Subject: cassette for 8-inch wafers on film frames

Hello,

We run a dicing and die-bonding line and need an open 25-slot cassette for 8-inch wafers mounted on film frames. Operators fill it by hand. At each machine it stands on an elevator, and a gripper draws each frame out of the front and pushes it back. We need about 300 a year, as a middle-priced product.

The frame is a steel ring 1.2 mm thick, 276 mm across its four flats, 296 mm over its round edge, with a 250 mm bore. Only the ring may be touched, and its total side play must be 1 to 2.5 mm. Twenty-five mounted wafers weigh 5.4 kg.

The elevator's first height and step can be set, but the steps must be even. The gripper needs 6 mm free between neighbouring frames. A frame arriving 0.5 mm high or low must still slide in with under 2 N, and the middles of the front edges must line up within 2 mm.

The table takes 320 x 320 mm and the door passes 300 mm of height, everything included. A block under the cassette's front right corner, 30 mm deep, 20 mm wide and 12 mm high, must admit it only the right way round.

One person carries it full in one gloved hand. It must weigh under 4 kg empty, the grip must take three times the loaded weight without bending for good, and frames must not tend to slide out. Full cassettes stand two high on level shelves but are never carried stacked. Sometimes a full one is laid on its back for inspection. We may later add a lock across the mouth, so please leave places for it.

It meets drips from the saw, isopropanol, neutral detergent, deionised water and drying at up to 80 °C. Damaged parts must be replaceable with hand tools.

Regards

The designer's answer:

**What the brief asks of the structure**

One mounted wafer weighs 5.4 / 25 = 0.216 kg, or 2.1 N, so the slots are hardly loaded. The grip is the strength case. At the expected 3.7 kg empty, three times the loaded weight is 3 x 9.1 x 9.81 = 268 N; I use 270 N. Laid on its back, the cassette puts 53 N of frames on whatever stops them. Otherwise the problem is geometry: 25 level pairs of shelves that touch only a narrow steel ring.

**Design decisions**

1. **Two ribbed side plates joined by bars.** The frame has flats at both sides, so two facing plates can carry it and leave front and back open for the gripper and for draining. A moulded plastic body would need a large tool for 300 a year, and polycarbonate is almost 30 times less stiff than aluminium (2.4 against 69 GPa). The same plates in steel would weigh 3.1 x 7.85 / 2.7 = 9 kg. Aluminium it is.

2. **Ribs that stop short of the tape.** The groove floors are 277.8 mm apart, giving 1.8 mm of side play. The rib tips are 255 mm apart. With a frame pushed fully to one side, 138 - 0.9 - 127.5 = 9.6 mm of rib still lies under the far edge. On the near side the tip is 127.5 - 125.9 = 1.6 mm outside the bore, so the tape hangs free.

3. **An 8 mm pitch.** This leaves 8 - 1.2 = 6.8 mm between frames. A pitch of 6.35 mm would leave 5.15 mm, too little for the gripper. A pitch of 10 mm would add 48 mm and bring the height over the handle to 308.5 mm, too tall for the door. The 8 mm divides into a 6 mm groove and a 2 mm rib.

4. **A lead-in where a round frame really meets the rib.** The round edge touches the rib tips first, not the plate's front face. Each rib end therefore has a 5.5 mm nose at 45 degrees, and the groove's flare follows that nose out to the tip. Each flank opens by 0.7 mm over 4 mm, a slope of 10 degrees. That covers the 0.5 mm error with 0.2 mm for the shelves' own error, and leaves a 0.6 mm land on the rib.

5. **A narrow stop instead of a back panel.** A full panel of the same 2.66 mm sheet would add about 0.39 kg and take the cassette past the 4 kg limit. One strip, 55.5 mm wide, spans the two rear bars. It stands 49 mm right of centre and meets about 32 mm of each frame's leading flat, or 28 mm at the second frame, where a spare hole interrupts it. On its back, the 53 N bends it by about 1,630 N mm; over a section modulus of 65 mm³ that is 25 MPa.

6. **One fixed handle that nests in the cassette above.** Two side grips of the same 27 mm rise would make the width 288 + 54 = 342 mm, too wide for the table. A folding handle would add hinges to wash. The fixed bow rises 27 mm from its bar, to 260.5 mm. A second cassette stands at 239.5 mm with its first shelf 24 mm higher, at 263.5 mm, so 3 mm remains under its lowest tape. This is why the first shelf is as high as 24 mm: at 16 mm the finger opening would shrink from 24.5 to 16.5 mm.

7. **The handle ahead of the centre of mass.** The rear bars and strip draw the loaded centre of mass back to about 134 mm from the rear. The handle is at 147 mm and its grip about 139 mm above that centre, so the mouth tips up by roughly atan(13 / 139), 5 to 6 degrees.

8. **Bars keyed in channels.** Five 16 x 8 mm bars of 6061-T6 end in 8.3 mm channels, which stop them turning on their single M4 screws. The channels are 9 mm deep, so their play alone would allow 0.3 / 9, nearly 2 degrees of racking; the square ends clamped to the channel floors hold the body true. The handle bar sees 135 N at each handle screw, 79.5 mm from the bar's end. If the ends are free to tilt, that is 10,730 N mm over about 99 mm³ at the countersink, or 108 MPa. Each bar end needs 135 / 0.15 = 900 N of clamping to hold by friction; if a screw loosens, the channel's upper wall catches the bar.

9. **Lips, feet and the table's block.** A 2.7 mm lip on each plate enters a 3 mm rebate under the next cassette. The lips alone would let a full upper cassette be pushed off backwards onto someone, so a second bottom bar lies ahead of the lower cassette's handle and meets it after 12.5 mm. The right foot ends 34 mm short of the mouth and leaves 14.15 mm of height, which clears the block. Turned round, a full foot strikes it.

10. **Places for a later lock.** The right plate has a small blind hole just ahead of the short foot, and a slot, step and notch at its top front corner, for a wire lock. Each plate also has two empty screw seats for other bar positions.

**Making 300 a year**

- **Side plates:** sawn from one extruded 6063-T6 profile, turned end for end for the other hand. A solid blank would weigh 3.0 kg for a 1.55 kg plate, and 600 plates a year justify a die. The profile carries 0.5 mm of stock on the faces that guide or locate; these are milled from one zero, so the pitch does not depend on the die.
- **Bars:** flat bar, sawn, milled to equal length, drilled and tapped. Ends are drilled 16 mm and tapped 12 mm for 8.8 mm of screw.
- **Handle:** profile-milled from 6061-T6 plate, with one section through its width.
- **Stop strip:** laser-cut 6061-T6 sheet with plain holes only.
- **Finish:** deburred and anodised 15 micrometres, black on plates and bars, clear on handle and strip.
- **Bought:** stainless M4 screws. Ten countersunk 16 mm long hold the bars, two countersunk 14 mm the handle, and two pan-head 12 mm the strip.

**Assembly, squared before tightening**

1. Put thread locker on each screw before it goes in. Screw the handle to its bar from below; the heads sit flush above the top frame.
2. Screw the strip loosely to both rear bars.
3. Set these two groups and the two bottom bars in the left plate and start their screws.
4. Add the right plate and start its screws.
5. Stand the body on a surface plate, square it and tighten crosswise before the thread locker sets, the strip last.
6. Try a frame in every slot.

**Check against the brief**

- **Side play 1 to 2.5 mm:** met, 1.8 mm.
- **Only the ring touched:** met, 1.6 mm from rib to bore at worst.
- **Even steps:** to be measured; each rib is to lie within 0.1 mm of its place.
- **6 mm between frames:** met, 6.6 mm with two ribs at their limits.
- **Entry 0.5 mm off, under 2 N:** to be tested. With friction of 0.3 I expect about 1.1 N on the slope.
- **Front edges within 2 mm:** met, about 1.3 mm. The off-centre stop lets a frame turn by up to 1 degree within its side play.
- **320 x 320 x 300 mm:** met, 288 x 283 x 260.5 mm over screw heads and handle.
- **One way round on the block:** met, with 4 mm to spare in depth and 2 mm in height.
- **Under 4 kg:** met, 3.7 kg.
- **One gloved hand:** to be tested. The loaded 9.1 kg hangs from a finger opening 24.5 mm high in the middle, which is tight for thick gloves. If they don't fit, the first shelf must go up to make room for a taller bow.
- **Grip strength:** to be tested. Taken as a beam built in at its legs and pulled at mid-crown, the handle sees 270 x 103 / 8 / 14.9 = 233 MPa, against a yield of 240 MPa. The margin is thin, though a whole hand loads it more gently, and legs that give as the bar bends could use it up. Before release the bow has to be worked out together with its bar, and the 2.5 mm crown thickened if it would yield.
- **Frames staying in:** met for steady carrying, mouth tipped up. Only weight and friction hold them, so a knock or a forward tilt can lose frames until a lock is fitted.
- **Stacking two high:** 3 mm clear under flat tape; tape sag to be measured. The lips locate sideways only, so a stack can slide a little forwards or back until one of the upper bottom bars meets the lower handle: after 36.5 mm forwards, or 12.5 mm backwards. Slid fully back, the upper cassette still has its loaded centre of mass 134 - 12.5 = about 121 mm ahead of the lower one's rear edge.
- **Laid on its back:** met, with 25 MPa in the strip, which yields at 240 MPa. The frames' centres lie 21 mm to one side of the strip's edge, so each frame turns by up to 1 degree until the groove floors hold it. The cassette rests on the left plate and two screw heads, leaning 1.7 degrees.
- **Places for a lock:** provided; the lock itself is to be designed and tested.
- **Washing and 80 °C:** to be tested. Alkaline cleaners must be kept away, since they strip anodising.
- **Replaceable parts:** met, with a hexagon key and a screwdriver.
- **Middle price:** not costed.

The 8 mm pitch also has a price: a machine whose elevator steps only by 6.35 mm cannot use this cassette.

design.py (build123d, millimetres) builds the pieces and their assembly, and ends with product, the parts list, where each made piece names the folder of its shop programs. Its other words: bodies: what moves as one, the first standing still; order: each copy with the way it comes from, and how far; carries: the load of its use; yearly: how many are made in a year; spec: the ratings, loads, sizes and flows of such a product.

FILE: design.py
"""25-slot film frame cassette for 8-inch wafers, lying on its back: x is its width, y its height in use, z runs from the back to the mouth."""
from math import atan, cos, degrees, sin

from build123d import *


# Body
FRAME_FLATS, FRAME_PLAY = 276, 1.8  # frame slots for the film frame 200
WIDTH, HEIGHT, DEPTH = 288, 243, 277
EDGE_BREAK = 0.25
ANODISE_UM = 15

# Side plates, both cut from one extruded profile
PLATE_T = 16.5
WEB = (WIDTH - FRAME_FLATS - FRAME_PLAY) / 2
SLOTS, PITCH, FIRST_SHELF = 25, 8, 24
GROOVE_W, GROOVE_R = 6, 0.25
FLARE, RAMP, FLARE_L = 0.7, 0.2, 4
NOSE = 5.5  # 45 degree lead-in on the rib ends
LIP_T, LIP_H = 2.7, 3.5  # stacking lip
REBATE_W, REBATE_H = 3, 5.5  # takes the lip of the cassette below
CHANNEL_WEB = 7.5
CHANNEL_PLAY = 0.3  # takes drawn bar at its thickest, and the anodising
DECK = HEIGHT - LIP_H

# Right plate: short foot, with an empty hole, step, slot and notch at the mouth
SHORT_FOOT = 34
LOCK_HOLE_D, LOCK_HOLE_X, LOCK_HOLE_Z = 2.5, 5.5, 245.5
LOCK_HOLE_DEPTH = 6
LOCK_STEP, LOCK_NOTCH, LOCK_WALL = 0.8, 8.5, 1.2
LOCK_SLOT_L, LOCK_SLOT_W, LOCK_SLOT_DEPTH = 35, 5, 4
CORNER_R, STEP_R, SLOT_R = 2, 3.2, 8  # round inside corners and run-outs

# Bars
BAR_W, BAR_T, BAR_R = 16, 8, 0.4
BAR_L = WIDTH - 2 * CHANNEL_WEB
CHANNEL_W = BAR_T + CHANNEL_PLAY
LOW_Y, HIGH_Y = 10, 229.5
REAR_Z, BOTTOM_Z, HANDLE_Z = BAR_W / 2, 95, 147
STACK_Z = 175  # second bottom bar; meets the handle of the cassette below before a stack slides off backwards
BAR_SEATS = [(LOW_Y, REAR_Z), (LOW_Y, BOTTOM_Z), (LOW_Y, STACK_Z), (HIGH_Y, REAR_Z), (HIGH_Y, HANDLE_Z)]
SPARE_SEATS = [(LOW_Y, 127), (HIGH_Y, 115)]
FOOT_CUT = LOW_Y + CHANNEL_W / 2

# Handle: each face of the bow is a crown arc between two corner arcs
HANDLE_L, HANDLE_W, HANDLE_CORNER, CROWN_T = 128, 15, 20, 2.5
GRIP_L, GRIP_CORNER, GRIP_CORNER_Y = 103, 11, 8
TAPE_CLEAR = 3  # from the crown to the lowest wafer's tape in a cassette stacked on the deck
HANDLE_H = DECK + FIRST_SHELF - TAPE_CLEAR - HIGH_Y - BAR_T / 2
GRIP_H = HANDLE_H - CROWN_T
HANDLE_ROUND, HANDLE_SCREWS = 1, 114

# Stop strip
STRIP_W, STRIP_T, STRIP_R, STRIP_X = 55.5, 2.66, 2, 49
STRIP_FROM, STRIP_TO = 3, 234
SPARE_D, SPARE_HOLES = 5, [(-18, 31), (18, 31), (-19.5, 11)]

# Screws and threads, ISO metric M4
THREAD, THREAD_PITCH, TAP_DRILL, CLEARANCE = 4, 0.7, 3.3, 4.5
SINK_D = 9.6
CSK_D, CSK_KEY, CSK_SOCKET = 8.96, 2.5, 1.8
PAN_D, PAN_H, PAN_R, CROSS_L, CROSS_W, CROSS_DEPTH = 8, 3.1, 1.7, 4.4, 1, 2
BODY_SCREW_L, HANDLE_SCREW_L, PAN_L = 16, 14, 12
BAR_TAP, BAR_DRILL, HANDLE_TAP, HANDLE_DRILL = 12, 16, 9, 11.5  # depths of the blind holes
SUNK = (SINK_D - CSK_D) / 2


def make_groove():
    """The room of one groove, with its shelf at y = 0 and its flared mouth."""
    with BuildPart() as groove:
        with BuildSketch(), Locations((WEB + PLATE_T / 2, GROOVE_W / 2)):
            RectangleRounded(PLATE_T, GROOVE_W, GROOVE_R)
        extrude(amount=DEPTH - FLARE_L)
        for z, ramp, flare in ((DEPTH - FLARE_L, 0, 0), (DEPTH, RAMP, FLARE)):
            with BuildSketch(Plane.XY.offset(z)), Locations((WEB + PLATE_T / 2, GROOVE_W / 2)):
                RectangleRounded(PLATE_T + 2 * ramp, GROOVE_W + 2 * flare, GROOVE_R)
        loft(ruled=True)
        # the same flare along the nose, where a round frame meets the ribs first
        for z, flare in ((DEPTH - FLARE_L, 0), (DEPTH, FLARE)):
            with BuildSketch(Plane((PLATE_T - NOSE, GROOVE_W / 2, z), x_dir=(1, 0, -1), z_dir=(1, 0, 1))):
                Rectangle(2 * NOSE, GROOVE_W + 2 * flare, align=(Align.MIN, Align.CENTER))
        loft(ruled=True)
    return groove.part


def make_left_plate():
    """Origin at the outer, lower, rear corner; the ribs point to +x."""
    groove = make_groove()
    with BuildPart() as plate:
        with BuildSketch():
            Rectangle(PLATE_T, DECK, align=Align.MIN)
            Rectangle(LIP_T, HEIGHT, align=Align.MIN)
            Rectangle(REBATE_W, REBATE_H, align=Align.MIN, mode=Mode.SUBTRACT)
        extrude(amount=DEPTH)
        chamfer(plate.edges().filter_by(Axis.Y).group_by(Axis.X)[-1].sort_by(Axis.Z)[-1], NOSE)
        # channels that key the bar ends
        with Locations((CHANNEL_WEB, LOW_Y), (CHANNEL_WEB, HIGH_Y)):
            Box(PLATE_T, CHANNEL_W, DEPTH, align=(Align.MIN, Align.CENTER, Align.MIN), mode=Mode.SUBTRACT)
        with Locations([(0, FIRST_SHELF + i * PITCH) for i in range(SLOTS)]):
            add(groove, mode=Mode.SUBTRACT)
        # screw seats, alike in both plates
        with Locations([Plane((0, y, z), z_dir=(-1, 0, 0)) for y, z in BAR_SEATS + SPARE_SEATS]):
            CounterSinkHole(CLEARANCE / 2, SINK_D / 2, CHANNEL_WEB, 90)
    return plate.part


def make_right_plate():
    """The left plate's mirror image, cut back at the mouth; the ribs point to -x."""
    left, floor = make_left_plate(), DECK - LOCK_SLOT_DEPTH
    with BuildPart() as plate:
        add(left)
        with BuildSketch(Plane.YZ), Locations((0, DEPTH)):
            RectangleRounded(2 * FOOT_CUT, 2 * SHORT_FOOT, CORNER_R)
        extrude(amount=PLATE_T, mode=Mode.SUBTRACT)
        with Locations(Plane((LOCK_HOLE_X, FOOT_CUT, LOCK_HOLE_Z), z_dir=(0, -1, 0))):
            Hole(LOCK_HOLE_D / 2, LOCK_HOLE_DEPTH)
        # slot that thins the lip, step in the deck, and notch through the lip
        with BuildSketch(Plane.YZ.offset(LOCK_WALL)), Locations((floor + SLOT_R, DEPTH)):
            SlotOverall(2 * LOCK_SLOT_L, 2 * SLOT_R, rotation=90)
        extrude(amount=LOCK_SLOT_W, mode=Mode.SUBTRACT)
        with BuildSketch(Plane.YZ.offset(LOCK_WALL + LOCK_SLOT_W)), Locations((DECK - LOCK_STEP + STEP_R, DEPTH)):
            SlotOverall(2 * SHORT_FOOT, 2 * STEP_R, rotation=90)
        extrude(amount=PLATE_T, mode=Mode.SUBTRACT)
        with BuildSketch(Plane.YZ), Locations((HEIGHT, DEPTH)):
            RectangleRounded(2 * (HEIGHT - floor), 2 * LOCK_NOTCH, CORNER_R)
        extrude(amount=LOCK_WALL, mode=Mode.SUBTRACT)
        mirror(about=Plane.YZ, mode=Mode.REPLACE)
    return plate.part


def make_bottom_bar():
    """Centred on the origin, along x, tapped at both ends."""
    with BuildPart() as bar:
        with BuildSketch(Plane.YZ):
            RectangleRounded(BAR_T, BAR_W, BAR_R)
        extrude(amount=BAR_L / 2, both=True)
        with Locations([Plane((side * BAR_L / 2, 0, 0), z_dir=(side, 0, 0)) for side in (-1, 1)]):
            CounterBoreHole(TAP_DRILL / 2, THREAD / 2, BAR_TAP, BAR_DRILL)
    return bar.part


def make_rear_bar():
    plain = make_bottom_bar()
    with BuildPart() as bar:
        add(plain)
        with Locations((STRIP_X, 0, 0)):
            Hole(THREAD / 2)
    return bar.part


def make_handle_bar():
    plain = make_bottom_bar()
    with BuildPart() as bar:
        add(plain)
        with Locations(Plane.XZ.offset(BAR_T / 2)), GridLocations(HANDLE_SCREWS, 0, 2, 1):
            CounterSinkHole(CLEARANCE / 2, SINK_D / 2, BAR_T, 90)
    return bar.part


def bow(length, height, corner, corner_y=0):
    """Right half of a three-centre arch: its foot, the corner's centre, the point where the arcs meet, and the crown's centre."""
    centre, rise = Vector(length / 2 - corner, corner_y), height - corner_y
    radius = (centre.X**2 + rise**2 - corner**2) / (2 * (rise - corner))
    crown = Vector(0, height - radius)
    foot = Vector(centre.X + (corner**2 - corner_y**2) ** 0.5, 0)
    return foot, centre, crown + (centre - crown).normalized() * radius, crown


OUTER_BOW = (HANDLE_L, HANDLE_H, HANDLE_CORNER)
INNER_BOW = (GRIP_L, GRIP_H, GRIP_CORNER, GRIP_CORNER_Y)


def make_handle():
    """Origin midway between the feet; the bow rises along y."""
    with BuildPart() as handle:
        with BuildSketch():
            for sizes, mode in ((OUTER_BOW, Mode.ADD), (INNER_BOW, Mode.SUBTRACT)):
                foot, _, meet, _ = bow(*sizes)
                with BuildLine():
                    crown = ThreePointArc((-meet.X, meet.Y), (0, sizes[1]), meet)
                    corner = TangentArc(meet, foot, tangent=crown % 1)
                    mirror(corner, Plane.YZ)
                    Line(foot, -foot)
                make_face(mode=mode)
        extrude(amount=HANDLE_W / 2, both=True)
        fillet(handle.edges().filter_by(GeomType.CIRCLE), HANDLE_ROUND)
        with Locations(Plane.XZ), GridLocations(HANDLE_SCREWS, 0, 2, 1):
            CounterBoreHole(TAP_DRILL / 2, THREAD / 2, HANDLE_TAP, HANDLE_DRILL)
    return handle.part


def make_stop_strip():
    """Origin on its centre line, level with the cassette's feet."""
    with BuildPart() as strip:
        with BuildSketch():
            with Locations((0, (STRIP_FROM + STRIP_TO) / 2)):
                RectangleRounded(STRIP_W, STRIP_TO - STRIP_FROM, STRIP_R)
            with Locations((0, LOW_Y), (0, HIGH_Y)):
                Circle(CLEARANCE / 2, mode=Mode.SUBTRACT)
            with Locations(SPARE_HOLES):
                Circle(SPARE_D / 2, mode=Mode.SUBTRACT)
        extrude(amount=STRIP_T)
    return strip.part


def make_countersunk_screw(length):
    """ISO 10642"""
    with BuildPart() as screw:
        with BuildSketch(Plane.XZ):
            Polygon((0, 0), (0, -length), (THREAD / 2, -length), (THREAD / 2, (THREAD - CSK_D) / 2), (CSK_D / 2, 0), align=None)
        revolve()
        with BuildSketch():
            RegularPolygon(CSK_KEY / 2, 6, major_radius=False)
        extrude(amount=-CSK_SOCKET, mode=Mode.SUBTRACT)
    return screw.part


def make_pan_screw():
    """ISO 7045"""
    with BuildPart() as screw:
        Cylinder(PAN_D / 2, PAN_H, align=(Align.CENTER, Align.CENTER, Align.MIN))
        fillet(screw.edges().sort_by(Axis.Z)[-1], PAN_R)
        Cylinder(THREAD / 2, PAN_L, align=(Align.CENTER, Align.CENTER, Align.MAX))
        with BuildSketch(Plane.XY.offset(PAN_H)):
            Rectangle(CROSS_L, CROSS_W)
            Rectangle(CROSS_W, CROSS_L)
        extrude(amount=-CROSS_DEPTH, mode=Mode.SUBTRACT)
    return screw.part


LEAN = atan((STRIP_T + PAN_H) / (WIDTH / 2 + STRIP_X - PAN_D / 2 + PAN_R))
POSE = Location((0, 0, WIDTH / 2 * sin(LEAN)), (0, -degrees(LEAN), 0))

if __name__ == "__main__":
    rear_bar, bottom_bar, pan_screw = make_rear_bar(), make_bottom_bar(), make_pan_screw()
    body_screw, handle_screw = make_countersunk_screw(BODY_SCREW_L), make_countersunk_screw(HANDLE_SCREW_L)
    body_screws = [Location((side * (WIDTH / 2 - SUNK), y, z), (0, side * 90, 0)) for side in (-1, 1) for y, z in BAR_SEATS]
    handle_screws = [Location((side * HANDLE_SCREWS / 2, HIGH_Y - BAR_T / 2 + SUNK, HANDLE_Z), (90, 0, 0)) for side in (-1, 1)]
    strip_screws = [Location((STRIP_X, y, -STRIP_T), (180, 0, 0)) for y in (LOW_Y, HIGH_Y)]
    assembly = Compound(children=[
        POSE * Location((-WIDTH / 2, 0, 0)) * make_left_plate(),  # Left plate-1
        POSE * Location((WIDTH / 2, 0, 0)) * make_right_plate(),  # Right plate-1
        POSE * Location((0, LOW_Y, REAR_Z)) * rear_bar,  # Rear bar-1
        POSE * Location((0, HIGH_Y, REAR_Z)) * rear_bar,  # Rear bar-2
        POSE * Location((0, LOW_Y, BOTTOM_Z)) * bottom_bar,  # Bottom bar-1
        POSE * Location((0, LOW_Y, STACK_Z)) * bottom_bar,  # Bottom bar-2
        POSE * Location((0, HIGH_Y, HANDLE_Z)) * make_handle_bar(),  # Handle bar-1
        POSE * Location((0, HIGH_Y + BAR_T / 2, HANDLE_Z)) * make_handle(),  # Handle-1
        POSE * Location((STRIP_X, 0, -STRIP_T)) * make_stop_strip(),  # Stop strip-1
        *[POSE * place * body_screw for place in body_screws],  # Body screw
        *[POSE * place * handle_screw for place in handle_screws],  # Handle screw
        *[POSE * place * pan_screw for place in strip_screws],  # Strip screw
    ])

RIGHT, LEFT = [cos(LEAN), 0, sin(LEAN)], [-cos(LEAN), 0, -sin(LEAN)]
AHEAD, BEHIND = [-sin(LEAN), 0, cos(LEAN)], [sin(LEAN), 0, -cos(LEAN)]
FIRST_FRAME = list((POSE * Pos(0, FIRST_SHELF, FRAME_FLATS / 2)).position)
GRIP = list((POSE * Pos(0, HIGH_Y + BAR_T / 2 + GRIP_H, HANDLE_Z)).position)
FRAMES_N, HANDLE_N = 53, 270  # 25 mounted wafers; three times the loaded weight
PROFILE = {"material": "aluminium 6063-T6", "finish": "black anodised"}
BLACK = {"material": "aluminium 6061-T6", "finish": "black anodised"}
BRIGHT = {"material": "aluminium 6061-T6", "finish": "aluminium"}  # clear anodised
BLACK_SCREW = {"material": "stainless steel 304", "finish": "blackened steel"}  # black oxide on stainless
product = {
    "name": "25-slot film frame cassette for 8-inch wafers",
    "yearly": 300,
    "pieces": {
        "Left plate": {"folder": "left_plate", **PROFILE},
        "Right plate": {"folder": "right_plate", **PROFILE},
        "Rear bar": {"folder": "rear_bar", **BLACK},
        "Bottom bar": {"folder": "bottom_bar", **BLACK},
        "Handle bar": {"folder": "handle_bar", **BLACK},
        "Handle": {"folder": "handle", **BRIGHT},
        "Stop strip": {"folder": "stop_strip", **BRIGHT},
        "Body screw": {"bought": f"ISO10642 M{THREAD}x{BODY_SCREW_L}", **BLACK_SCREW},
        "Handle screw": {"bought": f"ISO10642 M{THREAD}x{HANDLE_SCREW_L}", **BLACK_SCREW},
        "Strip screw": {"bought": f"ISO7045 M{THREAD}x{PAN_L}", "material": "stainless steel 304", "finish": "stainless steel"},
    },
    "bodies": {"frame": []},  # held by its threads alone; each screw is set with thread locker
    "order": [
        {"put": ["Left plate-1"]},
        {"group": "grip", "steps": [
            {"put": ["Handle bar-1"]},
            {"put": ["Handle-1"], "from": [0, 1, 0], "travel": 20},
            {"put": ["Handle screw-1", "Handle screw-2"], "from": [0, -1, 0], "travel": 25},
        ]},
        {"put": ["@grip"], "from": RIGHT, "travel": 20},
        {"group": "back", "steps": [
            {"put": ["Stop strip-1"]},
            {"put": ["Rear bar-1", "Rear bar-2"], "from": AHEAD, "travel": 20},
            {"put": ["Strip screw-1", "Strip screw-2"], "from": BEHIND, "travel": 20},
        ]},
        {"put": ["@back"], "from": RIGHT, "travel": 20},
        {"put": ["Bottom bar-1", "Bottom bar-2"], "from": RIGHT, "travel": 20},
        {"put": [f"Body screw-{n}" for n in (1, 2, 3, 4, 5)], "from": LEFT, "travel": 25},
        {"put": ["Right plate-1"], "from": RIGHT, "travel": 20},
        {"put": [f"Body screw-{n}" for n in (6, 7, 8, 9, 10)], "from": RIGHT, "travel": 25},
    ],
    "carries": [{"on": ["Stop strip-1"], "newtons": FRAMES_N}],  # on its back; upright, the ribs bear the frames
    "spec": {
        "wafer": 200,
        "mates": [[plate, "frame slots 200", FIRST_FRAME, [0, 1, 0]] for plate in ("Left plate-1", "Right plate-1")],
        "range_c": [15, 80],
        "grams": 3700,
        "loads": [{"on": "Handle-1", "newtons": HANDLE_N, "way": [0, 1, 0], "at": GRIP}],
    },
}
